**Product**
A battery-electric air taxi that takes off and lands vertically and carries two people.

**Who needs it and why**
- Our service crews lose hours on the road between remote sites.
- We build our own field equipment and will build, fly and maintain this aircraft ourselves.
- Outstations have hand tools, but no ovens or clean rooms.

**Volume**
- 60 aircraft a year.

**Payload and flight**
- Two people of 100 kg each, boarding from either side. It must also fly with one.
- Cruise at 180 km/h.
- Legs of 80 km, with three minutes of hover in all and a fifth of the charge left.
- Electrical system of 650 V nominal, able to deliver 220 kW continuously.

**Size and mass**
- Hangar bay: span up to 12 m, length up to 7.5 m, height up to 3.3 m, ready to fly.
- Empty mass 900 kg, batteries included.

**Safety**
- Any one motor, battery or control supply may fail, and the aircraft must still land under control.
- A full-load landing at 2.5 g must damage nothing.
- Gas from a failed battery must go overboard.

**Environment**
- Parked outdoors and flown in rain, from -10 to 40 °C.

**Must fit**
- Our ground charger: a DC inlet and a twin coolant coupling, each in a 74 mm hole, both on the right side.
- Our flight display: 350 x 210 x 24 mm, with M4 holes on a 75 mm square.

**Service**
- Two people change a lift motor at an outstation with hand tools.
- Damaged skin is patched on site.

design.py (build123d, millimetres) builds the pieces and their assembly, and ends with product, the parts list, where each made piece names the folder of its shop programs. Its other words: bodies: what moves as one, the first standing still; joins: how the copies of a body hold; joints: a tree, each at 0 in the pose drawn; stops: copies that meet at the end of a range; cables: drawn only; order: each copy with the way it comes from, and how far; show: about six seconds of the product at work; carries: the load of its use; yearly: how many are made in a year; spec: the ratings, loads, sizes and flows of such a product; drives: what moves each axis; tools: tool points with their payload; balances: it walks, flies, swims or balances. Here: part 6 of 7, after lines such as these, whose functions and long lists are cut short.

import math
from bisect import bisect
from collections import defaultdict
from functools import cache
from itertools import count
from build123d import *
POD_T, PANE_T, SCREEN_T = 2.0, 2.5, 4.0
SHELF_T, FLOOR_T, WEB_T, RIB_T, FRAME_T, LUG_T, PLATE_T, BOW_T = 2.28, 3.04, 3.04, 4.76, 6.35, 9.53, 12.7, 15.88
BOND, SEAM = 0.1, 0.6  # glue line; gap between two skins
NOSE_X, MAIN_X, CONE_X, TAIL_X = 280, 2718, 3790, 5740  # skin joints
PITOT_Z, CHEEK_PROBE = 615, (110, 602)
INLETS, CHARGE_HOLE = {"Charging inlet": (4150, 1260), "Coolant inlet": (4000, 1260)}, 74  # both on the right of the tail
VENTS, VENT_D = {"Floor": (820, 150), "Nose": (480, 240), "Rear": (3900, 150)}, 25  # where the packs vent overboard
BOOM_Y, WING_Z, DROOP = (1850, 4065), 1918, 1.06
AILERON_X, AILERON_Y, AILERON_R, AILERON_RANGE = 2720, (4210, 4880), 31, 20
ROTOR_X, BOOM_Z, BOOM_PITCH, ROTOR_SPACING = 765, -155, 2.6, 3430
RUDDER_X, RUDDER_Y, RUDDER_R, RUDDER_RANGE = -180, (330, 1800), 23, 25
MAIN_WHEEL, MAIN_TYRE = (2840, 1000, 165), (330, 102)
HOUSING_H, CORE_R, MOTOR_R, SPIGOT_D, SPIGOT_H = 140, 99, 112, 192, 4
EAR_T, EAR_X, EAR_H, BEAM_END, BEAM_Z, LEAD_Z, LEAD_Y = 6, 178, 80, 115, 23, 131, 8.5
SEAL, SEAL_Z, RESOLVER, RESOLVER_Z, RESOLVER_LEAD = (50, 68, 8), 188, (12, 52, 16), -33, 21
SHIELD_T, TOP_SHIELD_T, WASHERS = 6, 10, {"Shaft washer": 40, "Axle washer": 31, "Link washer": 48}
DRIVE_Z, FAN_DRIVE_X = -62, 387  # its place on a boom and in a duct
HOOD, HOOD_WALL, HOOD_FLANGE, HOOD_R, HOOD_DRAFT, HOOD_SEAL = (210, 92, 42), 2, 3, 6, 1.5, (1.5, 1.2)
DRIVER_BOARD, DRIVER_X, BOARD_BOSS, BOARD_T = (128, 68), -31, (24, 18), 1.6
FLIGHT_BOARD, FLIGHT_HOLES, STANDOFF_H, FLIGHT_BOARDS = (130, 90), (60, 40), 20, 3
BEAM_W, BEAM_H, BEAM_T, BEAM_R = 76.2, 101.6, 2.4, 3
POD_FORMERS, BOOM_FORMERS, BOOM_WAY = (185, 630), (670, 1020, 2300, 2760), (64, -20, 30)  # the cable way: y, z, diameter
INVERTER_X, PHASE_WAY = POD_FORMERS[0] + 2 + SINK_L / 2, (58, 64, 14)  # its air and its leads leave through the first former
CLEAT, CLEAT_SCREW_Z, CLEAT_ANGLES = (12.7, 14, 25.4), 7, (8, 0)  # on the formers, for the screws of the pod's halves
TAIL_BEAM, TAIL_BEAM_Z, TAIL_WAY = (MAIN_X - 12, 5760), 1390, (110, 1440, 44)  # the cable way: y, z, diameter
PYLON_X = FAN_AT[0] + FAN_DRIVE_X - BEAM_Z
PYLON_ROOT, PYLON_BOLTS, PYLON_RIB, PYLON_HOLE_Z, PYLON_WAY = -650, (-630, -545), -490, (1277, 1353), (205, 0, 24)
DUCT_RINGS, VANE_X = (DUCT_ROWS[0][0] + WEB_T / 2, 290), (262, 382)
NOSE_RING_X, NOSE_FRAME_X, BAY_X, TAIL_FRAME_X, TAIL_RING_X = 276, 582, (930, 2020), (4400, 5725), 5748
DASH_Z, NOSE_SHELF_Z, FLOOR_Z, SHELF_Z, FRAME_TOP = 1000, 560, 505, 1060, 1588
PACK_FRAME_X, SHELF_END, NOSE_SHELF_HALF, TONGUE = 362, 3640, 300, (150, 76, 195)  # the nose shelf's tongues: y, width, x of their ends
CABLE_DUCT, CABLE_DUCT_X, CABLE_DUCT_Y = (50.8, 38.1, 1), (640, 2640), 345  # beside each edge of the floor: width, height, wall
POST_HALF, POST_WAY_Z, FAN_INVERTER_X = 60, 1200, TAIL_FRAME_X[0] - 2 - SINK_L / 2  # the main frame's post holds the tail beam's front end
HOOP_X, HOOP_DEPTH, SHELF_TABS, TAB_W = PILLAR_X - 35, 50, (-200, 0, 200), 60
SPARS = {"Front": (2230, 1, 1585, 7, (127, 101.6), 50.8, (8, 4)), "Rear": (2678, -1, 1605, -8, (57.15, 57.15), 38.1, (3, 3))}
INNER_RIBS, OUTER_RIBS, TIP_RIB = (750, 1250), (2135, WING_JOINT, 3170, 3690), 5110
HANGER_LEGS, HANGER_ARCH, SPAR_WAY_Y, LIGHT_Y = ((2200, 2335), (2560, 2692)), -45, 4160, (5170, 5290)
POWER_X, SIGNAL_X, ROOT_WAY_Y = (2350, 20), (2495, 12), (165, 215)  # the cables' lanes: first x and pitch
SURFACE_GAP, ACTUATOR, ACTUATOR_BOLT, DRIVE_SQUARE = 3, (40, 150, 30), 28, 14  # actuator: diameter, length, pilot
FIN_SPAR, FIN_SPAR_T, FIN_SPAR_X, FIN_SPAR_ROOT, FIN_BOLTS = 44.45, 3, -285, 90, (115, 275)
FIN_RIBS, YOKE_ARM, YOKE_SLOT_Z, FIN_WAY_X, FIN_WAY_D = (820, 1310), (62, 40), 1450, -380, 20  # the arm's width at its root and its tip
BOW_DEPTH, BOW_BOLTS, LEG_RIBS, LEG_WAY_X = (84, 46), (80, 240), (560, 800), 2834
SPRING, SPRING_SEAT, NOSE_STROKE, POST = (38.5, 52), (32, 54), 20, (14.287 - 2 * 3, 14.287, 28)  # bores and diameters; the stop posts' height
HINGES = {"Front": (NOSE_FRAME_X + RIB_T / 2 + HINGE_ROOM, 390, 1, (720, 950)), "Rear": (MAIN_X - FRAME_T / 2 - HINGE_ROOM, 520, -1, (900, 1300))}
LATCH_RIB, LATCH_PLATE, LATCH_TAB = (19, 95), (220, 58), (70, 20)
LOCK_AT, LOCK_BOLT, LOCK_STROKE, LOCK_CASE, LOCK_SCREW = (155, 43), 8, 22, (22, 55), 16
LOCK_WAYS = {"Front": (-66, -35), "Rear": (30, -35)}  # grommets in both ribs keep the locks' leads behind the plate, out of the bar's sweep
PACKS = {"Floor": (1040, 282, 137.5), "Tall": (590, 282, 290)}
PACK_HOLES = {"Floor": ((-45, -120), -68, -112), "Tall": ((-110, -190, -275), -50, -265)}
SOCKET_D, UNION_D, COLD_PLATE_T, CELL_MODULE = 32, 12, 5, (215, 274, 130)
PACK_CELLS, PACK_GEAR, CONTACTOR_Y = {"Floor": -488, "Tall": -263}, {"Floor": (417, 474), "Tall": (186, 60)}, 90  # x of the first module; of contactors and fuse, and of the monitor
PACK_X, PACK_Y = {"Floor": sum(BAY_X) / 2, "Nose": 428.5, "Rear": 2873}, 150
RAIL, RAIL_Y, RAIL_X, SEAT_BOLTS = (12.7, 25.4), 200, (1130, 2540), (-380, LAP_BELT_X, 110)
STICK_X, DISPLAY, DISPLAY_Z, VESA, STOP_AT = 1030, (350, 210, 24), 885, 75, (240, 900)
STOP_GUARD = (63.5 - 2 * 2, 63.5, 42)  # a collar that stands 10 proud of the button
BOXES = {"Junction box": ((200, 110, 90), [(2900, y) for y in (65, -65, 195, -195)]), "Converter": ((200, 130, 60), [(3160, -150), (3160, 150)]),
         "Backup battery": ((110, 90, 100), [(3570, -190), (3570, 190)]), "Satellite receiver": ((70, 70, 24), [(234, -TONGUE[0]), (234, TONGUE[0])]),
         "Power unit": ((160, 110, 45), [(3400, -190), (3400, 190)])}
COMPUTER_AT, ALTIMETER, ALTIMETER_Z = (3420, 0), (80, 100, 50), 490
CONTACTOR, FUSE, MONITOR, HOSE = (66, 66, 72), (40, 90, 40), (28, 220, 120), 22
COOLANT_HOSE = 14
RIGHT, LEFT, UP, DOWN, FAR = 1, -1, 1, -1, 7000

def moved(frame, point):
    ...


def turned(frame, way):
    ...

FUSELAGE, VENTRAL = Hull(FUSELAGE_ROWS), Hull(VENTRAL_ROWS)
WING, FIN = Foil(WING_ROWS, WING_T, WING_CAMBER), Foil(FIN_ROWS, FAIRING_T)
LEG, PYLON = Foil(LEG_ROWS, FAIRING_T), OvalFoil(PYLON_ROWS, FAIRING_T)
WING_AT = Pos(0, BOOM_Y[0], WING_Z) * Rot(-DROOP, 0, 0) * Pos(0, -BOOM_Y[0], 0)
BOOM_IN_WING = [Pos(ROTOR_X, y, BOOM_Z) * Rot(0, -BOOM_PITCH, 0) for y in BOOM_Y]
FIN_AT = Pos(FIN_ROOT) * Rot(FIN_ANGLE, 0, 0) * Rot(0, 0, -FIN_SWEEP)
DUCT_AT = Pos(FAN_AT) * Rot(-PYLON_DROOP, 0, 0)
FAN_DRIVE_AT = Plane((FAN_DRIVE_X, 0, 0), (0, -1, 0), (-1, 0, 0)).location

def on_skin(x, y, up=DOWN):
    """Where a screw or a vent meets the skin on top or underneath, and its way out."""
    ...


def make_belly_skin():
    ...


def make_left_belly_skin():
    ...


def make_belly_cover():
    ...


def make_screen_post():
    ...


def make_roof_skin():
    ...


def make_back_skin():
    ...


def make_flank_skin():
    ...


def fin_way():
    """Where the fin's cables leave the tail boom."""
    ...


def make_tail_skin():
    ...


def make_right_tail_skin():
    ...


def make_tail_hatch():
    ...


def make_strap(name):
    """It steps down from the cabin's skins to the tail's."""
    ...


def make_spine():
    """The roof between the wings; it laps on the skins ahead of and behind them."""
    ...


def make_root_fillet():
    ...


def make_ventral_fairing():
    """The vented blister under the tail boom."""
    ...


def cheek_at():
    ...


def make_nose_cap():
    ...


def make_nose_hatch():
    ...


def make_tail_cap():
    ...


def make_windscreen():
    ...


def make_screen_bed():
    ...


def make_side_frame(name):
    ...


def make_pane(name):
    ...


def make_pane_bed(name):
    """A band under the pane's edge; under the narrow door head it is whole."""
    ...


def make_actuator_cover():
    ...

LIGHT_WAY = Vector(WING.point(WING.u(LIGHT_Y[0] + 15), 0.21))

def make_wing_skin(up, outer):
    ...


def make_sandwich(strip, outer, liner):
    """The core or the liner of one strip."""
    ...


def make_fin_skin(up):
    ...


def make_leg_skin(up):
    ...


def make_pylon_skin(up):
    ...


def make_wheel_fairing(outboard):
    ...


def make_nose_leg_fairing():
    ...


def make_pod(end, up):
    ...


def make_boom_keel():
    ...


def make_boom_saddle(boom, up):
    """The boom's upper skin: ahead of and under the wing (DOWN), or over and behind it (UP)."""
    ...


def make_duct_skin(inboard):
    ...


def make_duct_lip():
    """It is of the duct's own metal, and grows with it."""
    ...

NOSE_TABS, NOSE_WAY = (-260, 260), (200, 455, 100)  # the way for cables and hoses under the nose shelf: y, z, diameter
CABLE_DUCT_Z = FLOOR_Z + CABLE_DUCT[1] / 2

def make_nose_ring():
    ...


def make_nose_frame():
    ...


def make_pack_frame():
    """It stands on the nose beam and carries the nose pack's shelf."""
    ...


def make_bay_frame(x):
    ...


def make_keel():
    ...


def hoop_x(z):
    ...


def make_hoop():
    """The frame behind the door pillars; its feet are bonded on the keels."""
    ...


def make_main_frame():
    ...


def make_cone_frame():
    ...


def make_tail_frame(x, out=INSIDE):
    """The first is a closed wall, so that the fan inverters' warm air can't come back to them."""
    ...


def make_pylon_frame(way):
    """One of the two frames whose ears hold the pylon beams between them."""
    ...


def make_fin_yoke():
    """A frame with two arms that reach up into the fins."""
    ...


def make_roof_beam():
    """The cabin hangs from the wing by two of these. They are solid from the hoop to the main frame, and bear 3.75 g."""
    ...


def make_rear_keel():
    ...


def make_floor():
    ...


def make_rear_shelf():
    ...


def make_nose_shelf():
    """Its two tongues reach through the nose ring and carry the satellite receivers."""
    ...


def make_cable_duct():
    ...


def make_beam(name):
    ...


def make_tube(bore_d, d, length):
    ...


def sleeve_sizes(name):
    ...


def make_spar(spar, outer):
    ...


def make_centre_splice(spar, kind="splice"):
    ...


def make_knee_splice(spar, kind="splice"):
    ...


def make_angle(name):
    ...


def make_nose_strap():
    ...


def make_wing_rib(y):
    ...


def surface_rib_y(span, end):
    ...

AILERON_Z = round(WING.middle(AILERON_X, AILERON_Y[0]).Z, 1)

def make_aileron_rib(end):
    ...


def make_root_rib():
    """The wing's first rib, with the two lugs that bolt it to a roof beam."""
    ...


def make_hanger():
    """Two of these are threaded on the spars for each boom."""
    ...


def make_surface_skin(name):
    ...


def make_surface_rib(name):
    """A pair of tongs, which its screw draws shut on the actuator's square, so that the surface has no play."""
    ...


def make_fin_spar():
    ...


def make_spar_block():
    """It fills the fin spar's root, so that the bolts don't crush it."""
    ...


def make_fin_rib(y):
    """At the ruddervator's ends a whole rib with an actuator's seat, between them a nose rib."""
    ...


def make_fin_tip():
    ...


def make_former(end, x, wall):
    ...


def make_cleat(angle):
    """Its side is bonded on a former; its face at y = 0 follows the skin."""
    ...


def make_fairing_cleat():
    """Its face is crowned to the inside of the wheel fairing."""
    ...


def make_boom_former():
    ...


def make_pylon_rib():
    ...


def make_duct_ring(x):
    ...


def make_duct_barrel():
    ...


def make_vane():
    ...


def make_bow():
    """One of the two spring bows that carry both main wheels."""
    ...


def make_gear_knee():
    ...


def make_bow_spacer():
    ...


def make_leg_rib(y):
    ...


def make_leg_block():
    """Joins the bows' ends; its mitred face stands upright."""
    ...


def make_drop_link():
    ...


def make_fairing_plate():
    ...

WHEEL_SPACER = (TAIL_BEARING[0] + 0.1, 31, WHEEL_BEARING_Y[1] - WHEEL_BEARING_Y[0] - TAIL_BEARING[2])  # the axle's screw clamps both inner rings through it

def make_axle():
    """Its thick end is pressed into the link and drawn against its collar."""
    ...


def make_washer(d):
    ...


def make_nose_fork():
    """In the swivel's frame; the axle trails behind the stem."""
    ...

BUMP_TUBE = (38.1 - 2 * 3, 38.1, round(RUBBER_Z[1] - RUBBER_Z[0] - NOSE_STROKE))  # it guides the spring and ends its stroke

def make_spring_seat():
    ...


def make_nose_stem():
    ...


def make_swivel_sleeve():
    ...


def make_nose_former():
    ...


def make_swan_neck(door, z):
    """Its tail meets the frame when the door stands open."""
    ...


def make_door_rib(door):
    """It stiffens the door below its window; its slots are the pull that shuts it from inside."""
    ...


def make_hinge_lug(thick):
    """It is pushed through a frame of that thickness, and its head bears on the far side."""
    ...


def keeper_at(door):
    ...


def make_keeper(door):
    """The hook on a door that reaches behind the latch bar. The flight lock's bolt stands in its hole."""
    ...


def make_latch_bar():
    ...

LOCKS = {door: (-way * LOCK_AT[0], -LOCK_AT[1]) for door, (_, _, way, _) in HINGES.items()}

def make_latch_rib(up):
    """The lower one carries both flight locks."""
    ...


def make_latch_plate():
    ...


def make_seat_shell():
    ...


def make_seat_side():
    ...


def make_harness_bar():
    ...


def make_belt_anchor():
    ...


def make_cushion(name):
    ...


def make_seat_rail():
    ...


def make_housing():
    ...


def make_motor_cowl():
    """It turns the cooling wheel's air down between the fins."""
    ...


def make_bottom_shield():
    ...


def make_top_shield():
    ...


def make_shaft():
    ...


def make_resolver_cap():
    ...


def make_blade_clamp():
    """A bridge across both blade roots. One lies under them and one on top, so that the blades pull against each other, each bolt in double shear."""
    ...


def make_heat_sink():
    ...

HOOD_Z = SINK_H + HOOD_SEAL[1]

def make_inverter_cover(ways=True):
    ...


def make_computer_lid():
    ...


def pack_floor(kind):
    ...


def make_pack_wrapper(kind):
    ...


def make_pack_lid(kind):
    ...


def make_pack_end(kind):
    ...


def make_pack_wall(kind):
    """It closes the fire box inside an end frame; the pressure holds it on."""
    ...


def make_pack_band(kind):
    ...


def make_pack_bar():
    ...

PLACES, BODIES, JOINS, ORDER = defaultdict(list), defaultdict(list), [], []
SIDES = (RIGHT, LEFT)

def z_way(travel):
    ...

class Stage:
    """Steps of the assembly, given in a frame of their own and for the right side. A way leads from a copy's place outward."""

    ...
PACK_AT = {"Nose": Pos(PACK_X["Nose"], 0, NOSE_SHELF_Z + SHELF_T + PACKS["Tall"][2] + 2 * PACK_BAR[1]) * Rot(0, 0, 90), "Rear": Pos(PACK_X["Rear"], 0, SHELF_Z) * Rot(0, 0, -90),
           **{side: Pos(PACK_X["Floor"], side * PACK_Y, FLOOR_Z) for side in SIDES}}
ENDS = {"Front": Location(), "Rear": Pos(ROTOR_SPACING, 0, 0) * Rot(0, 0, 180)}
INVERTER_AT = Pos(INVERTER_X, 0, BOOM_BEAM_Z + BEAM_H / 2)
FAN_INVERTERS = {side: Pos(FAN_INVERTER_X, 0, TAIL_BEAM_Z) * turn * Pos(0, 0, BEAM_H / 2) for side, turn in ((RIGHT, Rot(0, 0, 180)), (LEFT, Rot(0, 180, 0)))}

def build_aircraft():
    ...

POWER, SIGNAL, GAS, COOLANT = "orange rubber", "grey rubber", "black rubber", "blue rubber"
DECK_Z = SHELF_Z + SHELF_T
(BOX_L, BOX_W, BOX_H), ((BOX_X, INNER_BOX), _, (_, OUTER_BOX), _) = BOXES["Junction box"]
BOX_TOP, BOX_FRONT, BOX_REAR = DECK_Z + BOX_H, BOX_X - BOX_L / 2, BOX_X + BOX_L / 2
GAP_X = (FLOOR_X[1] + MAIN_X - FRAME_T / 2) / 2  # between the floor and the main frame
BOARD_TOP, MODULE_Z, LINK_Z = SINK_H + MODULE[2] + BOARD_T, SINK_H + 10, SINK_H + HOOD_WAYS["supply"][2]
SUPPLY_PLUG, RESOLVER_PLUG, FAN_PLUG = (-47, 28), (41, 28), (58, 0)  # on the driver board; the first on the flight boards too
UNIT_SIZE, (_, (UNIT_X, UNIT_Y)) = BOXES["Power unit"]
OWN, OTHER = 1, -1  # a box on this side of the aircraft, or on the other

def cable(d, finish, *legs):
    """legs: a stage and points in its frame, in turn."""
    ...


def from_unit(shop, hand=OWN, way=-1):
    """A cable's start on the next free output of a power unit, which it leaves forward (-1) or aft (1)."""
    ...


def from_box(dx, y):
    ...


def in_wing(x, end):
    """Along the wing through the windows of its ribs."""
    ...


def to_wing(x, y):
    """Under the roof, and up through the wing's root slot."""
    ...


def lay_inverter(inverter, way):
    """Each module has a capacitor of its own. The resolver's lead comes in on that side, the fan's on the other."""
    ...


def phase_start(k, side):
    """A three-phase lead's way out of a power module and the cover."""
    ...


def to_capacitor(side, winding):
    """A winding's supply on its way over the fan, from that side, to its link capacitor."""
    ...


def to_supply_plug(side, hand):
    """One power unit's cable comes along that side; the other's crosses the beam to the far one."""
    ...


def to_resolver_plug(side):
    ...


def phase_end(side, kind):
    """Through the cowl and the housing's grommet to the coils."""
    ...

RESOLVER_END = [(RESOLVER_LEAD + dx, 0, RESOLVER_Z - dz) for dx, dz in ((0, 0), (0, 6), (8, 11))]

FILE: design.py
def lay_boom(shop, k):
    """The two windings of a motor hang on different packs. The four motors on a pack balance each other in roll, pitch and yaw."""
    wing, (way_y, way_z, _) = shop.at(WING_AT), BOOM_WAY
    boom = wing.at(BOOM_IN_WING[k])
    for n, (end, frame) in enumerate(ENDS.items()):
        pod, way, lane = boom.at(frame), 1 if n else -1, 2 * k + n
        inverter, motor = pod.at(INVERTER_AT), pod.at(Pos(0, 0, DRIVE_Z))
        formers = sorted((x for x in BOOM_FORMERS if (x > ROTOR_SPACING / 2) == n), key=lambda x: way * x)

        def down_the_boom(x, side, high):
            y, z = BOOM_Y[k] + side * way_y, WING.middle(x, BOOM_Y[k]).Z
            drop = [(x, y - 75, z), (x, y - 14, z - 16), (x + way * 4, y, z - 60), (x + way * 65, y, -100)]
            return (wing, in_wing(x, BOOM_Y[k]) + drop, boom, [(x - ROTOR_X + way * 160, side * way_y, high), *((f, side * way_y, high) for f in formers)],
                    pod, [(POD_FORMERS[1], -way * side * way_y, high)])
        for winding, box in enumerate((-way * INNER_BOX, shop.side * (-1) ** k * OUTER_BOX)):
            x, y = POWER_X[0] + POWER_X[1] * (lane + winding / 2 - 0.25), 70 + 22 * lane + 11 * winding
            cable(10, POWER, shop, from_box(20 * lane - 80, box + shop.side * 15) + [(BOX_X - 60, y, 1290)] + to_wing(x, y), *down_the_boom(x, -1, way_z + 11 * winding - 5.5),
                  inverter, [(270, way * way_y, 11 * winding - 34), *to_capacitor(way, winding)])
        for hand in (OWN, OTHER):
            x, y = SIGNAL_X[0] + SIGNAL_X[1] * (lane + hand / 4), 165 + 9 * lane + 2 * hand
            cable(6, SIGNAL, shop, from_unit(shop, hand) + [(BOX_X, y, 1300)] + to_wing(x, y), *down_the_boom(x, 1, way_z - 4 * hand), inverter, to_supply_plug(-way, hand))
        for module, side in enumerate((-way, way)):
            cable(8, POWER, inverter, phase_start(module, side) + [(-82, side * 62, MODULE_Z + 3)], pod, [(POD_FORMERS[0], side * PHASE_WAY[0], PHASE_WAY[1]), (POD_FORMERS[0] - 25, side * 36, PHASE_WAY[1] + 2)],
                  motor, phase_end(side, "Lift"))
        cable(4, SIGNAL, motor, RESOLVER_END + [(44, way * 2, RESOLVER_Z - 7), (60, way * 8, -24), (120, way * 58, -16)],
              pod, [(POD_FORMERS[0], way * way_y, way_z)], inverter, [(-60, way * 74, -5), (-10, way * 70, LINK_Z), *to_resolver_plug(way)])
        lay_inverter(inverter, way)


def lay_wing(shop):
    """The two actuators of a control surface hang on different power units."""
    wing, side = shop.at(WING_AT), ACTUATOR[0] / 2
    ends = [[(2560, SPAR_WAY_Y - 40, 0), (SPARS["Rear"][0] - 40, SPAR_WAY_Y, SPARS["Rear"][3]), (AILERON_X - side, SPAR_WAY_Y, SPARS["Rear"][3])],
            [(2590, 4940, -6), (2640, 4980, AILERON_Z), (AILERON_X - side, 4985, AILERON_Z)],
            [WING.middle(2540, 4950), WING.middle(2390, TIP_RIB - 30), WING.middle(2350, TIP_RIB + 20), LIGHT_WAY - Vector(0, 0, 22), LIGHT_WAY]]
    for n, (end, reach, hand) in enumerate(zip(ends, (AILERON_Y[0], FAR, FAR), (OWN, OTHER, OWN))):
        x, y = 2548 + 10 * n, 200 + 7 * n
        cable(5 if n < 2 else 3, SIGNAL, shop, from_unit(shop, hand) + [(BOX_X, y, 1300)] + to_wing(x, y), wing, in_wing(x, reach) + end)


def tail_way(dy, dz):
    """Through the closed frame of the tail."""
    return [(TAIL_FRAME_X[0] + dx, TAIL_WAY[0] + dy, TAIL_WAY[1] + dz) for dx in (-55, 20)]

def lay_tail(shop):
    inverter, motor, out = shop.at(FAN_INVERTERS[shop.side]), shop.at(DUCT_AT * FAN_DRIVE_AT), -shop.side
    for winding, box in enumerate((INNER_BOX, OUTER_BOX)):
        cable(10, POWER, shop, from_box(40, box) + [(3250, 100 + 15 * winding, 1290), (CONE_X, 105 + 15 * winding, TAIL_BEAM_Z)], inverter, to_capacitor(out, winding))
    for hand in (OWN, OTHER):
        cable(6, SIGNAL, shop, from_unit(shop, hand, 1) + [(3680, 145 + 5 * hand, 1290), (CONE_X, 145 + 5 * hand, 1330), (3950, 110 + 5 * hand, TAIL_BEAM_Z)], inverter, to_supply_plug(out, hand))
    front = PYLON_X - BEAM_H / 2

    def to_pylon(n):
        y, z = 73 + 12 * n, 1484
        return shop, tail_way(11 * (n - 1), 8) + [(front - 150, y + 10, z), (front, y, z), (front + 40 + 12 * n, y + 20, z - 45), (front + 45 + 12 * n, 135, 1350)]
    over = [(-60, -out * 70, HOOD_Z + 36), (-50, -out * 44, HOOD_Z + HOOD[2] + 12), (-30, out * 44, HOOD_Z + HOOD[2] + 12)]
    for n, side in enumerate(SIDES):
        in_beam = [(r, side * 18, BEAM_Z + 12 - 12 * n) for r in (-PYLON_ROOT, 500, PYLON_WAY[0] + 80)]
        cable(8, POWER, inverter, phase_start(n, out * side) + over * n + [(n * 30 - 45, out * (78 + 6 * n), MODULE_Z + 8 * n), (30, out * (95 + 11 * n), 0)], *to_pylon(n),
              motor, in_beam + [(PYLON_WAY[0] + 16, side * 5, 52), (PYLON_WAY[0] - 4, side * 4.5, 84), (PYLON_WAY[0] - 35, side * 12, LEAD_Z - 4), *phase_end(side, "Fan")])
    cable(4, SIGNAL, inverter, to_resolver_plug(out)[::-1] + [(12, out * 72, BOARD_TOP + 8), (22, out * 95, LINK_Z - 6), (35, out * 112, 20)], *to_pylon(2),
          motor, [(-PYLON_ROOT, 18, -10), (500, 18, -14), (200, 0, -16), (MOTOR_R - 10, 0, -SHIELD_T - 8), (65, 0, -36), *RESOLVER_END[::-1]])
    lay_inverter(inverter, out)
    fin, tip = shop.at(FIN_AT), surface_rib_y(RUDDER_Y, 1)
    start = moved(FIN_AT.inverse(), fin_way()).Y
    for n, end in enumerate(([(FIN_WAY_X + 10, 120, -14), (FIN_SPAR_X - 35, 160, -31), (FIN_SPAR_X + 15, 180, -32), (RUDDER_X - 50, 195, -20), (RUDDER_X - ACTUATOR[0] / 2, 200, 0)],
                             [(FIN_WAY_X, 330, 0), (FIN_WAY_X, tip, 0), (FIN_SPAR_X - 30, tip + 80, 0), (RUDDER_X - ACTUATOR[0] / 2, tip + 95, 0)])):
        y = 78 + 12 * n
        cable(5, SIGNAL, shop, from_unit(shop, (OWN, OTHER)[n], 1) + [(3680, y + 90, 1290), (CONE_X, y + 90, 1330), (4200, y + 60, 1415)] + tail_way(10 * n - 5, -8)
              + [(front - 150, y + 10, 1464), (front, y, 1464), (front + BEAM_H, y, 1464), (fin_way().X - 90, 56, 1456 + 6 * n)], fin, [(FIN_WAY_X - 3 + 6 * n, start + dy, 0) for dy in (-16, 16)] + end)


def through_duct(dy, dz):
    """From the main frame's window down to the floor, and forward through a cable duct and the nose frame."""
    y, z = CABLE_DUCT_Y + 5 + dy, CABLE_DUCT_Z + 6 + dz
    return [(MAIN_X, y - 20, 1140 + dz), (GAP_X - 10 + dz, y, 1060), (GAP_X - 10 + dz, y, 600), (CABLE_DUCT_X[1], y, z), (CABLE_DUCT_X[0], y, z), (NOSE_FRAME_X - 12, y, z)]


def lay_pack(pack, kind):
    """Inside its box: the modules in series, the fuse, a contactor in each pole, the monitor's leads, and the coolant's way to the cold plate."""
    (length, _, height), (_, socket_z, union_z), (x, monitor_x), base = CELL_MODULE, PACK_HOLES[kind], PACK_GEAR[kind], pack_floor(kind) + COLD_PLATE_T
    thick, socket_x, y = length if kind == "Floor" else height, PACKS[kind][0] / 2 - PLATE_T - 6, CONTACTOR_Y
    cells = [PACK_CELLS[kind] + k * (thick + 2) + thick for k in range(4)]
    if kind == "Floor":
        z, half, board = base + 20, CONTACTOR[0] / 2, MONITOR[0] / 2
        links = [[(cells[3], 0, z), (x - FUSE[0] / 2, 0, z)], [(cells[3], -y, z), (x - half, -y, z)]]
        links += [[(x + half, side * 112, z), (monitor_x, side * 124, z + 8), (495, side * 112, z + 22), (494, side * 45, socket_z), (493, side * 14, socket_z), (socket_x, side * 6, socket_z)] for side in SIDES]
        leads = [[(cells[3], 0, -40), (monitor_x - board, 0, -40)], [(monitor_x + board, 0, socket_z), (socket_x, 0, socket_z)]]
    else:
        top, half, board = base + length, CONTACTOR[2] / 2, MONITOR[2] / 2
        z = top + 20
        links = [[(cells[3] - 12, 0, top), (cells[3] - 24, 0, z - 2), (x + FUSE[0] / 2, 0, z)], [(cells[0] - 70, -125, top), (cells[0] - 55, -125, z - 4), (cells[0] - 25, -125, z), (x - half - 55, -125, z), (x - half - 20, -120, z + 4), (x - half, -y - 15, z + 8)]]
        links += [[(x + half, side * y, z + 12), (socket_x - 30, side * 70, socket_z), (socket_x - 20, side * 16, socket_z), (socket_x, side * 8, socket_z)] for side in SIDES]
        leads = [[(cells[1] - 20, 0, top), (cells[1] - 14, 0, z - 8), (monitor_x - board, 0, z - 6)], [(monitor_x, 0, top + MONITOR[0]), (monitor_x + 8, 0, z + 22), (x - half, 0, z + 32), (x + half, 0, z + 30), (socket_x, 0, socket_z)]]
    low = z if kind == "Floor" else z - 60
    for link in links + [[(end, 0, low), (end + 2, 0, low)] for end in cells[:3]] + [[(x, FUSE[1] / 2, z), (x, y - CONTACTOR[1] / 2, z)]]:
        cable(8, POWER, pack, link)
    way = math.copysign(1, monitor_x - x)
    for link in leads + [[(x + way * half, side * 80, z - 6), (monitor_x - way * board, side * 80, z - 6)] for side in SIDES]:
        cable(3, SIGNAL, pack, link)
    for end in (-1, 1):
        cable(8, COOLANT, pack, [(end * (socket_x + 3), 0, union_z), (end * (socket_x - 4), 0, union_z - 6), (end * (socket_x - 5), 0, base)])


def port(pack, kind, end, coolant=False, run=30):
    """A cable's or a hose's start at an end of a pack."""
    x, z = PACKS[kind][0] / 2 + 8, PACK_HOLES[kind][1 + coolant]
    return pack, [(end * x, 0, z), (end * (x + run), 0, z)]


def to_vent(name):
    spot, out = on_skin(*VENTS[name])
    return [spot - out * 70, spot - out * 24]


def to_inlet(name, dz=0):
    spot = FUSELAGE.side(*INLETS[name])
    return [spot + Vector(0, 0, dz) - FUSELAGE.facing(spot) * depth for depth in (115, 60)]


def lay_packs(shop):
    """The right side has the nose pack's socket and the rear pack's vent, the left side the others."""
    floor, nose, rear = (Stage([], PACK_AT[name]) for name in (shop.side, "Nose", "Rear"))
    side, inlet_z, x = shop.side, DECK_Z + 55, PACK_X["Rear"]
    lay_pack(floor, "Floor")
    lay_pack(nose if side == RIGHT else rear, "Tall")
    cable(16, POWER, *port(floor, "Floor", 1, run=100), shop, [(GAP_X - 80, 200, FLOOR_Z - 66), (GAP_X - 14, 208, FLOOR_Z - 42), (GAP_X + 1, 210, FLOOR_Z), (GAP_X - 2, 212, 580), (GAP_X - 8, 200, 1060),
                                                               (MAIN_X + 10, 140, inlet_z + 12), (BOX_FRONT, INNER_BOX + 25, inlet_z)])
    cable(HOSE, GAS, *port(floor, "Floor", -1), shop, to_vent("Floor"))
    if side == RIGHT:
        cable(16, POWER, *port(nose, "Tall", 1), shop, [(455, 358, 760), (515, 348, 580), *through_duct(-12, 0)[::-1], (BOX_FRONT - 30, OUTER_BOX + 35, inlet_z), (BOX_FRONT, OUTER_BOX + 20, inlet_z)])
        cable(HOSE, GAS, *port(rear, "Tall", -1), shop, [(x + 60, 370, 985), (3300, 300, 880), (CONE_X, 150, 860), *to_vent("Rear")])
        cable(16, POWER, shop, from_box(80, OUTER_BOX + 30) + [(3250, 225, 1260), (CONE_X, 210, 1250), (3950, 180, 1190), *to_inlet("Charging inlet")])
    else:
        cable(16, POWER, *port(rear, "Tall", 1), shop, [(x, 368, 1060), (x, 330, inlet_z), (x, OUTER_BOX + BOX_W / 2, inlet_z)])
        cable(HOSE, GAS, *port(nose, "Tall", -1), shop, [(445, 362, 760), (470, 352, 560), *to_vent("Nose")])

    # One coolant loop: inlet, rear pack, left floor pack, nose pack, right floor pack, inlet
    cable(COOLANT_HOSE, COOLANT, *port(floor, "Floor", -1, True), shop, [(800, 205, 415), (NOSE_FRAME_X, NOSE_WAY[0], NOSE_WAY[1] - 10), (520, 240, 475), (440, 345, 540)], nose, port(nose, "Tall", side, True)[1][::-1])
    under = [(2400, PACK_Y, 420), (MAIN_X, PACK_Y, 448), (2830, PACK_Y, 456)]
    if side == RIGHT:
        cable(COOLANT_HOSE, COOLANT, *port(floor, "Floor", 1, True), shop, under + [(3100, 170, 600), (CONE_X, 200, 900), *to_inlet("Coolant inlet", -15)])
        cable(COOLANT_HOSE, COOLANT, *port(rear, "Tall", -1, True), shop, [(x + 70, 350, 800), (3300, 290, 830), (CONE_X, 225, 930), (3900, 235, 1150), *to_inlet("Coolant inlet", 15)])
    else:
        cable(COOLANT_HOSE, COOLANT, *port(floor, "Floor", 1, True), shop, under + [(x + 15, 230, 520), (x + 8, 350, 720)], rear, port(rear, "Tall", 1, True)[1][::-1])


def lay_supply(shop):
    (length, _, height), (_, (x, y)) = BOXES["Converter"]
    low, inboard, (battery, (_, (battery_x, _))) = DECK_Z + UNIT_SIZE[2] / 2, UNIT_Y - UNIT_SIZE[1] / 2, BOXES["Backup battery"]
    cable(10, POWER, shop, [(along, OUTER_BOX - 15, DECK_Z + height / 2) for along in (BOX_REAR, x - length / 2)])
    for ends in ((x + length / 2, UNIT_X - UNIT_SIZE[0] / 2), (UNIT_X + UNIT_SIZE[0] / 2, battery_x - battery[0] / 2)):
        cable(12, SIGNAL, shop, [(along, UNIT_Y, low) for along in ends])
    for gap in [(INNER_BOX + BOX_W / 2, OUTER_BOX - BOX_W / 2), (BOX_W / 2 - INNER_BOX, INNER_BOX - BOX_W / 2)][:1 + (shop.side == RIGHT)]:  # the charging line
        cable(16, POWER, shop, [(BOX_REAR - 30, across, DECK_Z + BOX_H / 2) for across in gap])
    for box in (INNER_BOX, OUTER_BOX):
        cable(6, SIGNAL, shop, from_unit(shop) + [(BOX_REAR + 45, box + 20, BOX_TOP + 5), (BOX_REAR, box + 20, BOX_TOP - 12)])
    edge = COMPUTER_AT[0] - FLIGHT_BOARD[0] / 2
    for level in range(FLIGHT_BOARDS):
        z = DECK_Z + (1 + level) * (STANDOFF_H + BOARD_T) + 3
        cable(5, SIGNAL, shop, [(COMPUTER_AT[0] + SUPPLY_PLUG[0], SUPPLY_PLUG[1], z), (edge - 16, 30, z + 3), (edge - 30, 60, z), (edge - 20 + 8 * level, inboard - 25, low), (edge - 20 + 8 * level, inboard, low)])


def lay_cabin(shop):
    """Brake and flight locks, the stick, and through the cable ducts to the nose."""
    x, (wheel_x, wheel_y, wheel_z) = LEG_WAY_X, MAIN_WHEEL
    cable(4, SIGNAL, shop, from_unit(shop) + [(3150, 330, 1150), (2950, 400, 1000), (x - 8, 400, 620), (x - 14, 385, 480), LEG.middle(x - 10, 460), *(LEG.middle(x, y) for y in LEG_RIBS), (x - 4, 848, 311), (x - 12, 885, 299),
                                              (x - 10, 904, 295), (wheel_x, 914, 294), (wheel_x + 16, 924, 292), (wheel_x + 21, 940, 286), (wheel_x + 22, wheel_y - 56, 262), (wheel_x + 22, wheel_y - 56, wheel_z + 61)])
    on_hoop = lambda z, behind: FUSELAGE.side(hoop_x(z) + behind, z, -HOOP_DEPTH - 12)
    below, beside_hoop = -LATCH_RIB[0] - RIB_T / 2 - LOCK_CASE[1], {"Front": [(-4, -62, 165), (-35, -40, 105)], "Rear": [(46, -55, 165), (34, -40, 105)]}
    for n, (door, (x, y)) in enumerate(LOCKS.items()):
        through_ribs = [(*LOCK_WAYS[door], z) for z in (45, LATCH_RIB[0], -LATCH_RIB[0], -45)]
        end = [(x - math.copysign(run, x), y, below - drop) for run, drop in ((65, 15), (24, 30), (3, 16), (0, 0))]
        cable(4, SIGNAL, shop, from_unit(shop) + [(BOX_X, 300, 1300), (MAIN_X, 340 + 6 * n, 1440), (2300, 380 + 6 * n, 1490), *(on_hoop(z, 10 + 6 * n) for z in (1480, 1400, 1300))],
              shop.at(keeper_at("Rear").location), beside_hoop[door] + through_ribs + end)
    y, deck = RAIL_Y - 12, FLOOR_Z + FLOOR_T + 4
    cable(5, SIGNAL, shop, from_unit(shop) + [(BOX_X, 10, 1240), (MAIN_X + 30, 8, POST_WAY_Z + 5), (GAP_X - 8, 8, POST_WAY_Z - 25), (GAP_X - 8, 20, 1080), (GAP_X - 8, y, 580), (GAP_X - 30, y, deck + 12),
                                              *((along, y, deck) for along in (GAP_X - 70, GAP_X - 100, RAIL_X[0] + 30, RAIL_X[0])), (STICK_X + 20, 110, deck + 2), (STICK_X, 42, deck + 8)])
    under, cheek, (y, z) = [(530, 335, 522), (430, 200, 492), (PACK_FRAME_X, 160, 485), (NOSE_RING_X, 160, ALTIMETER_Z)], moved(cheek_at(), (0, 0, -25)), STOP_AT
    (size, ((x, _), _)), over = BOXES["Satellite receiver"], [(535, 352, 560), (510, 338, 700), (505, 325, 880)]
    edge, high = TONGUE[0] + size[1] / 2, NOSE_SHELF_Z + SHELF_T + size[2] / 2
    ends = [under + [(x, edge + 25, 525), (x, edge + 22, high - 4), (x, edge, high)], under + [(180, 150, 540), cheek - turned(cheek_at(), z_way(40)), cheek]]
    if shop.side == RIGHT:
        ends += [under + [(180, 70, 560), (70, 0, PITOT_Z), (25, 0, PITOT_Z)], under + [(250, 100, ALTIMETER_Z), (250, ALTIMETER[1] / 2, ALTIMETER_Z)]]
    else:
        ends += [over + [(520, 200, 895), (545, 30, 892), (565, 0, DISPLAY_Z), (NOSE_FRAME_X + RIB_T / 2, 0, DISPLAY_Z)]]
    starts = [from_unit(shop) + [(BOX_X, 270 + 6 * n, 1230)] for n in range(len(ends))]
    for n, box in enumerate((INNER_BOX, OUTER_BOX)):  # each pack has its own lead to the stop switch
        starts.append([(BOX_FRONT, box - 25, BOX_TOP - 12), (BOX_FRONT - 30, box - 5, BOX_TOP)])
        ends.append(over + [(500, 270, z + 6 * n), (505, shop.side * y + 4, z + 8 * n - 4), (NOSE_FRAME_X + RIB_T / 2 - 45, shop.side * (y + 4), z + 8 * n - 4)])
    for n, (start, end) in enumerate(zip(starts, ends)):
        cable(5, SIGNAL, shop, start + through_duct(6 * (n // 3) + 2, 6 * (n % 3) - 6) + end)


def lay_cables():
    for side in SIDES:
        shop = Stage([], side=side)
        for lay in (lay_packs, lay_supply, lay_cabin, lay_wing, lay_tail):
            lay(shop)
        for k in range(len(BOOM_Y)):
            lay_boom(shop, k)


build_aircraft()
lay_cables()

if __name__ == "__main__":
    assembly = Compound(children=[
        *[place * make_belly_skin(RIGHT) for place in PLACES["Right belly skin"]],  # Right belly skin
        *[place * make_left_belly_skin() for place in PLACES["Left belly skin"]],  # Left belly skin
        *[place * make_screen_post(RIGHT) for place in PLACES["Right screen post"]],  # Right screen post
        *[place * make_screen_post(LEFT) for place in PLACES["Left screen post"]],  # Left screen post
        *[place * make_roof_skin(RIGHT) for place in PLACES["Right roof skin"]],  # Right roof skin
        *[place * make_roof_skin(LEFT) for place in PLACES["Left roof skin"]],  # Left roof skin
        *[place * make_back_skin(RIGHT) for place in PLACES["Right back skin"]],  # Right back skin
        *[place * make_back_skin(LEFT) for place in PLACES["Left back skin"]],  # Left back skin
        *[place * make_flank_skin(RIGHT) for place in PLACES["Right flank skin"]],  # Right flank skin
        *[place * make_flank_skin(LEFT) for place in PLACES["Left flank skin"]],  # Left flank skin
        *[place * make_right_tail_skin() for place in PLACES["Right tail skin"]],  # Right tail skin
        *[place * make_tail_skin(LEFT) for place in PLACES["Left tail skin"]],  # Left tail skin
        *[place * make_root_fillet(RIGHT) for place in PLACES["Right root fillet"]],  # Right root fillet
        *[place * make_root_fillet(LEFT) for place in PLACES["Left root fillet"]],  # Left root fillet
        *[place * make_belly_cover() for place in PLACES["Belly cover"]],  # Belly cover
        *[place * make_tail_hatch() for place in PLACES["Tail hatch"]],  # Tail hatch
        *[place * make_strap("Roof strap") for place in PLACES["Roof strap"]],  # Roof strap
        *[place * make_strap("Back strap") for place in PLACES["Back strap"]],  # Back strap
        *[place * make_strap("Tail strap") for place in PLACES["Tail strap"]],  # Tail strap
        *[place * make_strap("Keel strap") for place in PLACES["Keel strap"]],  # Keel strap
        *[place * make_strap("Lower tail strap") for place in PLACES["Lower tail strap"]],  # Lower tail strap
        *[place * make_spine() for place in PLACES["Spine"]],  # Spine
        *[place * make_ventral_fairing() for place in PLACES["Ventral fairing"]],  # Ventral fairing
        *[place * make_nose_cap() for place in PLACES["Nose cap"]],  # Nose cap
        *[place * make_nose_hatch() for place in PLACES["Nose hatch"]],  # Nose hatch
        *[place * make_tail_cap() for place in PLACES["Tail cap"]],  # Tail cap
        *[place * make_windscreen() for place in PLACES["Windscreen"]],  # Windscreen
        *[place * make_nose_leg_fairing() for place in PLACES["Nose leg fairing"]],  # Nose leg fairing
        *[place * make_side_frame(RIGHT, "Front") for place in PLACES["Right front light frame"]],  # Right front light frame
        *[place * make_side_frame(LEFT, "Front") for place in PLACES["Left front light frame"]],  # Left front light frame
        *[place * make_side_frame(RIGHT, "Front door") for place in PLACES["Right front door frame"]],  # Right front door frame
        *[place * make_side_frame(LEFT, "Front door") for place in PLACES["Left front door frame"]],  # Left front door frame
        *[place * make_side_frame(RIGHT, "Pillar") for place in PLACES["Right pillar"]],  # Right pillar
        *[place * make_side_frame(LEFT, "Pillar") for place in PLACES["Left pillar"]],  # Left pillar
        *[place * make_side_frame(RIGHT, "Rear door") for place in PLACES["Right rear door frame"]],  # Right rear door frame
        *[place * make_side_frame(LEFT, "Rear door") for place in PLACES["Left rear door frame"]],  # Left rear door frame
        *[place * make_side_frame(RIGHT, "Rear") for place in PLACES["Right rear light frame"]],  # Right rear light frame
        *[place * make_side_frame(LEFT, "Rear") for place in PLACES["Left rear light frame"]],  # Left rear light frame
        *[place * make_pane(RIGHT, "Front") for place in PLACES["Right front light"]],  # Right front light
        *[place * make_pane(LEFT, "Front") for place in PLACES["Left front light"]],  # Left front light
        *[place * make_pane(RIGHT, "Front door") for place in PLACES["Right front door pane"]],  # Right front door pane
        *[place * make_pane(LEFT, "Front door") for place in PLACES["Left front door pane"]],  # Left front door pane
        *[place * make_pane(RIGHT, "Pillar") for place in PLACES["Right pillar pane"]],  # Right pillar pane
        *[place * make_pane(LEFT, "Pillar") for place in PLACES["Left pillar pane"]],  # Left pillar pane
        *[place * make_pane(RIGHT, "Rear door") for place in PLACES["Right rear door pane"]],  # Right rear door pane
        *[place * make_pane(LEFT, "Rear door") for place in PLACES["Left rear door pane"]],  # Left rear door pane
        *[place * make_pane(RIGHT, "Rear") for place in PLACES["Right rear light"]],  # Right rear light
        *[place * make_pane(LEFT, "Rear") for place in PLACES["Left rear light"]],  # Left rear light
        *[place * make_pane(RIGHT, "Door head") for place in PLACES["Right door head"]],  # Right door head
        *[place * make_pane(LEFT, "Door head") for place in PLACES["Left door head"]],  # Left door head
        *[place * make_pane_bed(RIGHT, "Front") for place in PLACES["Right front light bed"]],  # Right front light bed
        *[place * make_pane_bed(LEFT, "Front") for place in PLACES["Left front light bed"]],  # Left front light bed
        *[place * make_pane_bed(RIGHT, "Front door") for place in PLACES["Right front door pane bed"]],  # Right front door pane bed
        *[place * make_pane_bed(LEFT, "Front door") for place in PLACES["Left front door pane bed"]],  # Left front door pane bed
        *[place * make_pane_bed(RIGHT, "Pillar") for place in PLACES["Right pillar pane bed"]],  # Right pillar pane bed
        *[place * make_pane_bed(LEFT, "Pillar") for place in PLACES["Left pillar pane bed"]],  # Left pillar pane bed
        *[place * make_pane_bed(RIGHT, "Rear door") for place in PLACES["Right rear door pane bed"]],  # Right rear door pane bed
        *[place * make_pane_bed(LEFT, "Rear door") for place in PLACES["Left rear door pane bed"]],  # Left rear door pane bed
        *[place * make_pane_bed(RIGHT, "Rear") for place in PLACES["Right rear light bed"]],  # Right rear light bed
        *[place * make_pane_bed(LEFT, "Rear") for place in PLACES["Left rear light bed"]],  # Left rear light bed
        *[place * make_pane_bed(RIGHT, "Door head") for place in PLACES["Right door head bed"]],  # Right door head bed
        *[place * make_pane_bed(LEFT, "Door head") for place in PLACES["Left door head bed"]],  # Left door head bed
        *[place * make_screen_bed() for place in PLACES["Windscreen bed"]],  # Windscreen bed
        *[place * make_wing_skin(RIGHT, UP, False) for place in PLACES["Right inner upper wing skin"]],  # Right inner upper wing skin
        *[place * make_wing_skin(LEFT, UP, False) for place in PLACES["Left inner upper wing skin"]],  # Left inner upper wing skin
        *[place * make_wing_skin(RIGHT, DOWN, False) for place in PLACES["Right inner lower wing skin"]],  # Right inner lower wing skin
        *[place * make_wing_skin(LEFT, DOWN, False) for place in PLACES["Left inner lower wing skin"]],  # Left inner lower wing skin
        *[place * make_wing_skin(RIGHT, UP, True) for place in PLACES["Right outer upper wing skin"]],  # Right outer upper wing skin
        *[place * make_wing_skin(LEFT, UP, True) for place in PLACES["Left outer upper wing skin"]],  # Left outer upper wing skin
        *[place * make_wing_skin(RIGHT, DOWN, True) for place in PLACES["Right outer lower wing skin"]],  # Right outer lower wing skin
        *[place * make_wing_skin(LEFT, DOWN, True) for place in PLACES["Left outer lower wing skin"]],  # Left outer lower wing skin
        *[place * make_sandwich(RIGHT, "nose", False, False) for place in PLACES["Right inner nose core"]],  # Right inner nose core
        *[place * make_sandwich(LEFT, "nose", False, False) for place in PLACES["Left inner nose core"]],  # Left inner nose core
        *[place * make_sandwich(RIGHT, "box", False, False) for place in PLACES["Right inner box core"]],  # Right inner box core
        *[place * make_sandwich(LEFT, "box", False, False) for place in PLACES["Left inner box core"]],  # Left inner box core
        *[place * make_sandwich(RIGHT, "nose", True, False) for place in PLACES["Right outer nose core"]],  # Right outer nose core
        *[place * make_sandwich(LEFT, "nose", True, False) for place in PLACES["Left outer nose core"]],  # Left outer nose core
        *[place * make_sandwich(RIGHT, "box", True, False) for place in PLACES["Right outer box core"]],  # Right outer box core
        *[place * make_sandwich(LEFT, "box", True, False) for place in PLACES["Left outer box core"]],  # Left outer box core
        *[place * make_sandwich(RIGHT, "nose", False, True) for place in PLACES["Right inner nose liner"]],  # Right inner nose liner
        *[place * make_sandwich(LEFT, "nose", False, True) for place in PLACES["Left inner nose liner"]],  # Left inner nose liner
        *[place * make_sandwich(RIGHT, "box", False, True) for place in PLACES["Right inner box liner"]],  # Right inner box liner
        *[place * make_sandwich(LEFT, "box", False, True) for place in PLACES["Left inner box liner"]],  # Left inner box liner
        *[place * make_sandwich(RIGHT, "nose", True, True) for place in PLACES["Right outer nose liner"]],  # Right outer nose liner
        *[place * make_sandwich(LEFT, "nose", True, True) for place in PLACES["Left outer nose liner"]],  # Left outer nose liner
        *[place * make_sandwich(RIGHT, "box", True, True) for place in PLACES["Right outer box liner"]],  # Right outer box liner
        *[place * make_sandwich(LEFT, "box", True, True) for place in PLACES["Left outer box liner"]],  # Left outer box liner
        *[place * make_fin_skin(RIGHT, UP) for place in PLACES["Right inner fin skin"]],  # Right inner fin skin
        *[place * make_fin_skin(LEFT, UP) for place in PLACES["Left inner fin skin"]],  # Left inner fin skin
        *[place * make_leg_skin(RIGHT, UP) for place in PLACES["Right upper leg skin"]],  # Right upper leg skin
        *[place * make_leg_skin(LEFT, UP) for place in PLACES["Left upper leg skin"]],  # Left upper leg skin
        *[place * make_pylon_skin(RIGHT, UP) for place in PLACES["Right upper pylon skin"]],  # Right upper pylon skin
        *[place * make_pylon_skin(LEFT, UP) for place in PLACES["Left upper pylon skin"]],  # Left upper pylon skin
        *[place * make_fin_skin(RIGHT, DOWN) for place in PLACES["Right outer fin skin"]],  # Right outer fin skin
        *[place * make_fin_skin(LEFT, DOWN) for place in PLACES["Left outer fin skin"]],  # Left outer fin skin
        *[place * make_leg_skin(RIGHT, DOWN) for place in PLACES["Right lower leg skin"]],  # Right lower leg skin
        *[place * make_leg_skin(LEFT, DOWN) for place in PLACES["Left lower leg skin"]],  # Left lower leg skin
        *[place * make_pylon_skin(RIGHT, DOWN) for place in PLACES["Right lower pylon skin"]],  # Right lower pylon skin
        *[place * make_pylon_skin(LEFT, DOWN) for place in PLACES["Left lower pylon skin"]],  # Left lower pylon skin
        *[place * make_wheel_fairing(RIGHT, False) for place in PLACES["Right inner wheel fairing"]],  # Right inner wheel fairing
        *[place * make_wheel_fairing(LEFT, False) for place in PLACES["Left inner wheel fairing"]],  # Left inner wheel fairing
        *[place * make_wheel_fairing(RIGHT, True) for place in PLACES["Right outer wheel fairing"]],  # Right outer wheel fairing
        *[place * make_wheel_fairing(LEFT, True) for place in PLACES["Left outer wheel fairing"]],  # Left outer wheel fairing
        *[place * make_pod("Front", UP) for place in PLACES["Front pod top"]],  # Front pod top
        *[place * make_pod("Front", DOWN) for place in PLACES["Front pod bottom"]],  # Front pod bottom
        *[place * make_pod("Rear", UP) for place in PLACES["Rear pod top"]],  # Rear pod top
        *[place * make_pod("Rear", DOWN) for place in PLACES["Rear pod bottom"]],  # Rear pod bottom
        *[place * make_boom_keel() for place in PLACES["Boom keel"]],  # Boom keel
        *[place * make_boom_saddle(0, DOWN) for place in PLACES["Inner front saddle"]],  # Inner front saddle
        *[place * make_boom_saddle(0, UP) for place in PLACES["Inner rear saddle"]],  # Inner rear saddle
        *[place * make_duct_skin(True) for place in PLACES["Inner duct skin"]],  # Inner duct skin
        *[place * make_boom_saddle(1, DOWN) for place in PLACES["Outer front saddle"]],  # Outer front saddle
        *[place * make_boom_saddle(1, UP) for place in PLACES["Outer rear saddle"]],  # Outer rear saddle
        *[place * make_duct_skin(False) for place in PLACES["Outer duct skin"]],  # Outer duct skin
        *[place * make_duct_lip() for place in PLACES["Duct lip"]],  # Duct lip
        *[place * make_main_frame() for place in PLACES["Main frame"]],  # Main frame
        *[place * make_nose_frame() for place in PLACES["Nose frame"]],  # Nose frame
        *[place * make_nose_ring() for place in PLACES["Nose ring"]],  # Nose ring
        *[place * make_keel() for place in PLACES["Keel"]],  # Keel
        *[place * make_hoop() for place in PLACES["Pillar hoop"]],  # Pillar hoop
        *[place * make_bay_frame(BAY_X[0]) for place in PLACES["Bay frame 1"]],  # Bay frame 1
        *[place * make_tail_frame(TAIL_FRAME_X[0]) for place in PLACES["Tail frame 1"]],  # Tail frame 1
        *[place * make_pylon_frame(-1) for place in PLACES["Pylon frame 1"]],  # Pylon frame 1
        *[place * make_wing_rib(INNER_RIBS[0]) for place in PLACES["Wing rib 1"]],  # Wing rib 1
        *[place * make_aileron_rib(0) for place in PLACES["Aileron rib 1"]],  # Aileron rib 1
        *[place * make_fin_rib(FIN_RIBS[0]) for place in PLACES["Fin nose rib 1"]],  # Fin nose rib 1
        *[place * make_leg_rib(LEG_RIBS[0]) for place in PLACES["Leg rib 1"]],  # Leg rib 1
        *[place * make_duct_ring(DUCT_RINGS[0]) for place in PLACES["Duct ring 1"]],  # Duct ring 1
        *[place * make_former("Front", POD_FORMERS[0], POD_T) for place in PLACES["Front pod former 1"]],  # Front pod former 1
        *[place * make_swan_neck("Front", HINGES["Front"][3][0]) for place in PLACES["Front swan neck 1"]],  # Front swan neck 1
        *[place * make_former("Rear", POD_FORMERS[0], POD_T) for place in PLACES["Rear pod former 1"]],  # Rear pod former 1
        *[place * make_swan_neck("Rear", HINGES["Rear"][3][0]) for place in PLACES["Rear swan neck 1"]],  # Rear swan neck 1
        *[place * make_bay_frame(BAY_X[1]) for place in PLACES["Bay frame 2"]],  # Bay frame 2
        *[place * make_tail_frame(TAIL_FRAME_X[1]) for place in PLACES["Tail frame 2"]],  # Tail frame 2
        *[place * make_pylon_frame(1) for place in PLACES["Pylon frame 2"]],  # Pylon frame 2
        *[place * make_wing_rib(INNER_RIBS[1]) for place in PLACES["Wing rib 2"]],  # Wing rib 2
        *[place * make_aileron_rib(1) for place in PLACES["Aileron rib 2"]],  # Aileron rib 2
        *[place * make_fin_rib(FIN_RIBS[1]) for place in PLACES["Fin nose rib 2"]],  # Fin nose rib 2
        *[place * make_leg_rib(LEG_RIBS[1]) for place in PLACES["Leg rib 2"]],  # Leg rib 2
        *[place * make_duct_ring(DUCT_RINGS[1]) for place in PLACES["Duct ring 2"]],  # Duct ring 2
        *[place * make_former("Front", POD_FORMERS[1], POD_T) for place in PLACES["Front pod former 2"]],  # Front pod former 2
        *[place * make_swan_neck("Front", HINGES["Front"][3][1]) for place in PLACES["Front swan neck 2"]],  # Front swan neck 2
        *[place * make_former("Rear", POD_FORMERS[1], POD_T) for place in PLACES["Rear pod former 2"]],  # Rear pod former 2
        *[place * make_swan_neck("Rear", HINGES["Rear"][3][1]) for place in PLACES["Rear swan neck 2"]],  # Rear swan neck 2
        *[place * make_wing_rib(OUTER_RIBS[0]) for place in PLACES["Wing rib 3"]],  # Wing rib 3
        *[place * make_wing_rib(OUTER_RIBS[1]) for place in PLACES["Wing rib 4"]],  # Wing rib 4
        *[place * make_wing_rib(OUTER_RIBS[2]) for place in PLACES["Wing rib 5"]],  # Wing rib 5
        *[place * make_wing_rib(OUTER_RIBS[3]) for place in PLACES["Wing rib 6"]],  # Wing rib 6
        *[place * make_wing_rib(TIP_RIB) for place in PLACES["Tip rib"]],  # Tip rib
        *[place * make_cone_frame() for place in PLACES["Cone frame"]],  # Cone frame
        *[place * make_tail_frame(TAIL_RING_X, -POD_T - BOND) for place in PLACES["Tail ring"]],  # Tail ring
        *[place * make_fin_yoke() for place in PLACES["Fin yoke"]],  # Fin yoke
        *[place * make_roof_beam() for place in PLACES["Roof beam"]],  # Roof beam
        *[place * make_rear_keel() for place in PLACES["Rear keel"]],  # Rear keel
        *[place * make_floor() for place in PLACES["Floor"]],  # Floor
        *[place * make_rear_shelf() for place in PLACES["Rear shelf"]],  # Rear shelf
        *[place * make_nose_shelf() for place in PLACES["Nose shelf"]],  # Nose shelf
        *[place * make_pack_frame() for place in PLACES["Pack frame"]],  # Pack frame
        *[place * make_cable_duct() for place in PLACES["Cable duct"]],  # Cable duct
        *[place * make_tube(*STOP_GUARD) for place in PLACES["Stop guard"]],  # Stop guard
        *[place * make_root_rib() for place in PLACES["Root rib"]],  # Root rib
        *[place * make_hanger() for place in PLACES["Boom hanger"]],  # Boom hanger
        *[place * make_centre_splice("Front") for place in PLACES["Front centre splice"]],  # Front centre splice
        *[place * make_knee_splice("Front") for place in PLACES["Front knee splice"]],  # Front knee splice
        *[place * make_centre_splice("Front", "doubler") for place in PLACES["Front centre doubler"]],  # Front centre doubler
        *[place * make_knee_splice("Front", "doubler") for place in PLACES["Front knee doubler"]],  # Front knee doubler
        *[place * make_angle("Front tie") for place in PLACES["Front tie"]],  # Front tie
        *[place * make_angle("Upper rear tie") for place in PLACES["Upper rear tie"]],  # Upper rear tie
        *[place * make_angle("Lower rear tie") for place in PLACES["Lower rear tie"]],  # Lower rear tie
        *[place * make_nose_strap() for place in PLACES["Nose strap"]],  # Nose strap
        *[place * make_actuator_cover() for place in PLACES["Actuator cover"]],  # Actuator cover
        *[place * make_hinge_lug(RIB_T) for place in PLACES["Front hinge lug"]],  # Front hinge lug
        *[place * make_keeper("Front") for place in PLACES["Front keeper"]],  # Front keeper
        *[place * make_door_rib("Front") for place in PLACES["Front door rib"]],  # Front door rib
        *[place * make_door_rib("Rear") for place in PLACES["Rear door rib"]],  # Rear door rib

        *[place * make_spar("Front", False) for place in PLACES["Inner front spar"]],  # Inner front spar
        *[place * make_spar("Front", True) for place in PLACES["Outer front spar"]],  # Outer front spar
        *[place * make_centre_splice("Rear") for place in PLACES["Rear centre splice"]],  # Rear centre splice
        *[place * make_knee_splice("Rear") for place in PLACES["Rear knee splice"]],  # Rear knee splice
        *[place * make_hinge_lug(FRAME_T) for place in PLACES["Rear hinge lug"]],  # Rear hinge lug
        *[place * make_keeper("Rear") for place in PLACES["Rear keeper"]],  # Rear keeper
        *[place * make_spar("Rear", False) for place in PLACES["Inner rear spar"]],  # Inner rear spar
        *[place * make_spar("Rear", True) for place in PLACES["Outer rear spar"]],  # Outer rear spar
        *[place * make_fin_rib(surface_rib_y(RUDDER_Y, 0)) for place in PLACES["Fin root rib"]],  # Fin root rib
        *[place * make_fin_rib(surface_rib_y(RUDDER_Y, 1)) for place in PLACES["Fin top rib"]],  # Fin top rib
        *[place * make_fin_tip() for place in PLACES["Fin tip"]],  # Fin tip
        *[place * make_surface_skin("Aileron") for place in PLACES["Aileron skin"]],  # Aileron skin
        *[place * make_surface_rib("Aileron") for place in PLACES["Aileron end"]],  # Aileron end
        *[place * make_surface_skin("Ruddervator") for place in PLACES["Ruddervator skin"]],  # Ruddervator skin
        *[place * make_surface_rib("Ruddervator") for place in PLACES["Ruddervator end"]],  # Ruddervator end
        *[place * make_boom_former() for place in PLACES["Boom former"]],  # Boom former
        *[place * make_cleat(CLEAT_ANGLES[0]) for place in PLACES["Pod cleat 1"]],  # Pod cleat 1
        *[place * make_cleat(CLEAT_ANGLES[1]) for place in PLACES["Pod cleat 2"]],  # Pod cleat 2
        *[place * make_fairing_cleat() for place in PLACES["Fairing cleat"]],  # Fairing cleat
        *[place * make_pylon_rib() for place in PLACES["Pylon rib"]],  # Pylon rib
        *[place * make_vane() for place in PLACES["Vane"]],  # Vane
        *[place * make_bow() for place in PLACES["Gear bow"]],  # Gear bow
        *[place * make_gear_knee() for place in PLACES["Gear knee"]],  # Gear knee
        *[place * make_drop_link() for place in PLACES["Drop link"]],  # Drop link
        *[place * make_fairing_plate() for place in PLACES["Fairing plate"]],  # Fairing plate
        *[place * make_nose_former() for place in PLACES["Nose former"]],  # Nose former
        *[place * make_latch_bar() for place in PLACES["Latch bar"]],  # Latch bar
        *[place * make_latch_rib(UP) for place in PLACES["Upper latch rib"]],  # Upper latch rib
        *[place * make_latch_rib(DOWN) for place in PLACES["Lower latch rib"]],  # Lower latch rib
        *[place * make_latch_plate() for place in PLACES["Latch plate"]],  # Latch plate
        *[place * make_seat_side() for place in PLACES["Seat side"]],  # Seat side
        *[place * make_belt_anchor() for place in PLACES["Belt anchor"]],  # Belt anchor
        *[place * make_washer(WASHERS["Shaft washer"]) for place in PLACES["Shaft washer"]],  # Shaft washer
        *[place * make_washer(WASHERS["Axle washer"]) for place in PLACES["Axle washer"]],  # Axle washer
        *[place * make_washer(WASHERS["Link washer"]) for place in PLACES["Link washer"]],  # Link washer
        *[place * make_resolver_cap() for place in PLACES["Resolver cap"]],  # Resolver cap
        *[place * make_blade_clamp() for place in PLACES["Blade clamp"]],  # Blade clamp
        *[place * make_computer_lid() for place in PLACES["Computer lid"]],  # Computer lid
        *[place * make_pack_lid("Floor") for place in PLACES["Pack lid"]],  # Pack lid
        *[place * make_pack_lid("Tall") for place in PLACES["Tall pack lid"]],  # Tall pack lid
        *[place * make_pack_end("Floor") for place in PLACES["Pack end"]],  # Pack end
        *[place * make_pack_end("Tall") for place in PLACES["Tall pack end"]],  # Tall pack end
        *[place * make_pack_wrapper("Floor") for place in PLACES["Pack wrapper"]],  # Pack wrapper
        *[place * make_pack_wrapper("Tall") for place in PLACES["Tall pack wrapper"]],  # Tall pack wrapper
        *[place * make_pack_wall("Floor") for place in PLACES["Pack wall"]],  # Pack wall
        *[place * make_pack_wall("Tall") for place in PLACES["Tall pack wall"]],  # Tall pack wall
        *[place * make_pack_band("Floor") for place in PLACES["Pack band"]],  # Pack band
        *[place * make_pack_band("Tall") for place in PLACES["Tall pack band"]],  # Tall pack band
        *[place * make_pack_bar() for place in PLACES["Pack bar"]],  # Pack bar
        *[place * make_beam("Boom") for place in PLACES["Boom beam"]],  # Boom beam
        *[place * make_beam("Pylon") for place in PLACES["Pylon beam"]],  # Pylon beam
        *[place * make_beam("Tail") for place in PLACES["Tail beam"]],  # Tail beam
        *[place * make_beam("Nose") for place in PLACES["Nose beam"]],  # Nose beam
        *[place * make_fin_spar() for place in PLACES["Fin spar"]],  # Fin spar
        *[place * make_spar_block() for place in PLACES["Spar block"]],  # Spar block
        *[place * make_duct_barrel() for place in PLACES["Duct barrel"]],  # Duct barrel
        *[place * make_bow_spacer() for place in PLACES["Bow spacer"]],  # Bow spacer
        *[place * make_tube(*WHEEL_SPACER) for place in PLACES["Wheel spacer"]],  # Wheel spacer
        *[place * make_tube(*POST) for place in PLACES["Stop post"]],  # Stop post
        *[place * make_tube(*BUMP_TUBE) for place in PLACES["Bump tube"]],  # Bump tube
        *[place * make_spring_seat() for place in PLACES["Spring seat"]],  # Spring seat
        *[place * make_tube(*sleeve_sizes("Motor sleeve")) for place in PLACES["Motor sleeve"]],  # Motor sleeve
        *[place * make_tube(*sleeve_sizes("Hanger sleeve")) for place in PLACES["Hanger sleeve"]],  # Hanger sleeve
        *[place * make_tube(*sleeve_sizes("Pylon sleeve")) for place in PLACES["Pylon sleeve"]],  # Pylon sleeve
        *[place * make_leg_block() for place in PLACES["Leg block"]],  # Leg block
        *[place * make_axle() for place in PLACES["Axle"]],  # Axle
        *[place * make_nose_fork() for place in PLACES["Nose fork"]],  # Nose fork
        *[place * make_nose_stem() for place in PLACES["Nose stem"]],  # Nose stem
        *[place * make_swivel_sleeve() for place in PLACES["Swivel sleeve"]],  # Swivel sleeve
        *[place * make_seat_shell() for place in PLACES["Seat shell"]],  # Seat shell
        *[place * make_seat_rail() for place in PLACES["Seat rail"]],  # Seat rail
        *[place * make_cushion("Seat cushion") for place in PLACES["Seat cushion"]],  # Seat cushion
        *[place * make_cushion("Back cushion") for place in PLACES["Back cushion"]],  # Back cushion
        *[place * make_cushion("Head cushion") for place in PLACES["Head cushion"]],  # Head cushion
        *[place * make_harness_bar() for place in PLACES["Harness bar"]],  # Harness bar
        *[place * make_housing() for place in PLACES["Motor housing"]],  # Motor housing
        *[place * make_motor_cowl() for place in PLACES["Motor cowl"]],  # Motor cowl
        *[place * make_heat_sink() for place in PLACES["Heat sink"]],  # Heat sink
        *[place * make_inverter_cover() for place in PLACES["Inverter cover"]],  # Inverter cover
        *[place * make_top_shield() for place in PLACES["Top shield"]],  # Top shield
        *[place * make_bottom_shield() for place in PLACES["Bottom shield"]],  # Bottom shield
        *[place * make_shaft() for place in PLACES["Shaft"]],  # Shaft
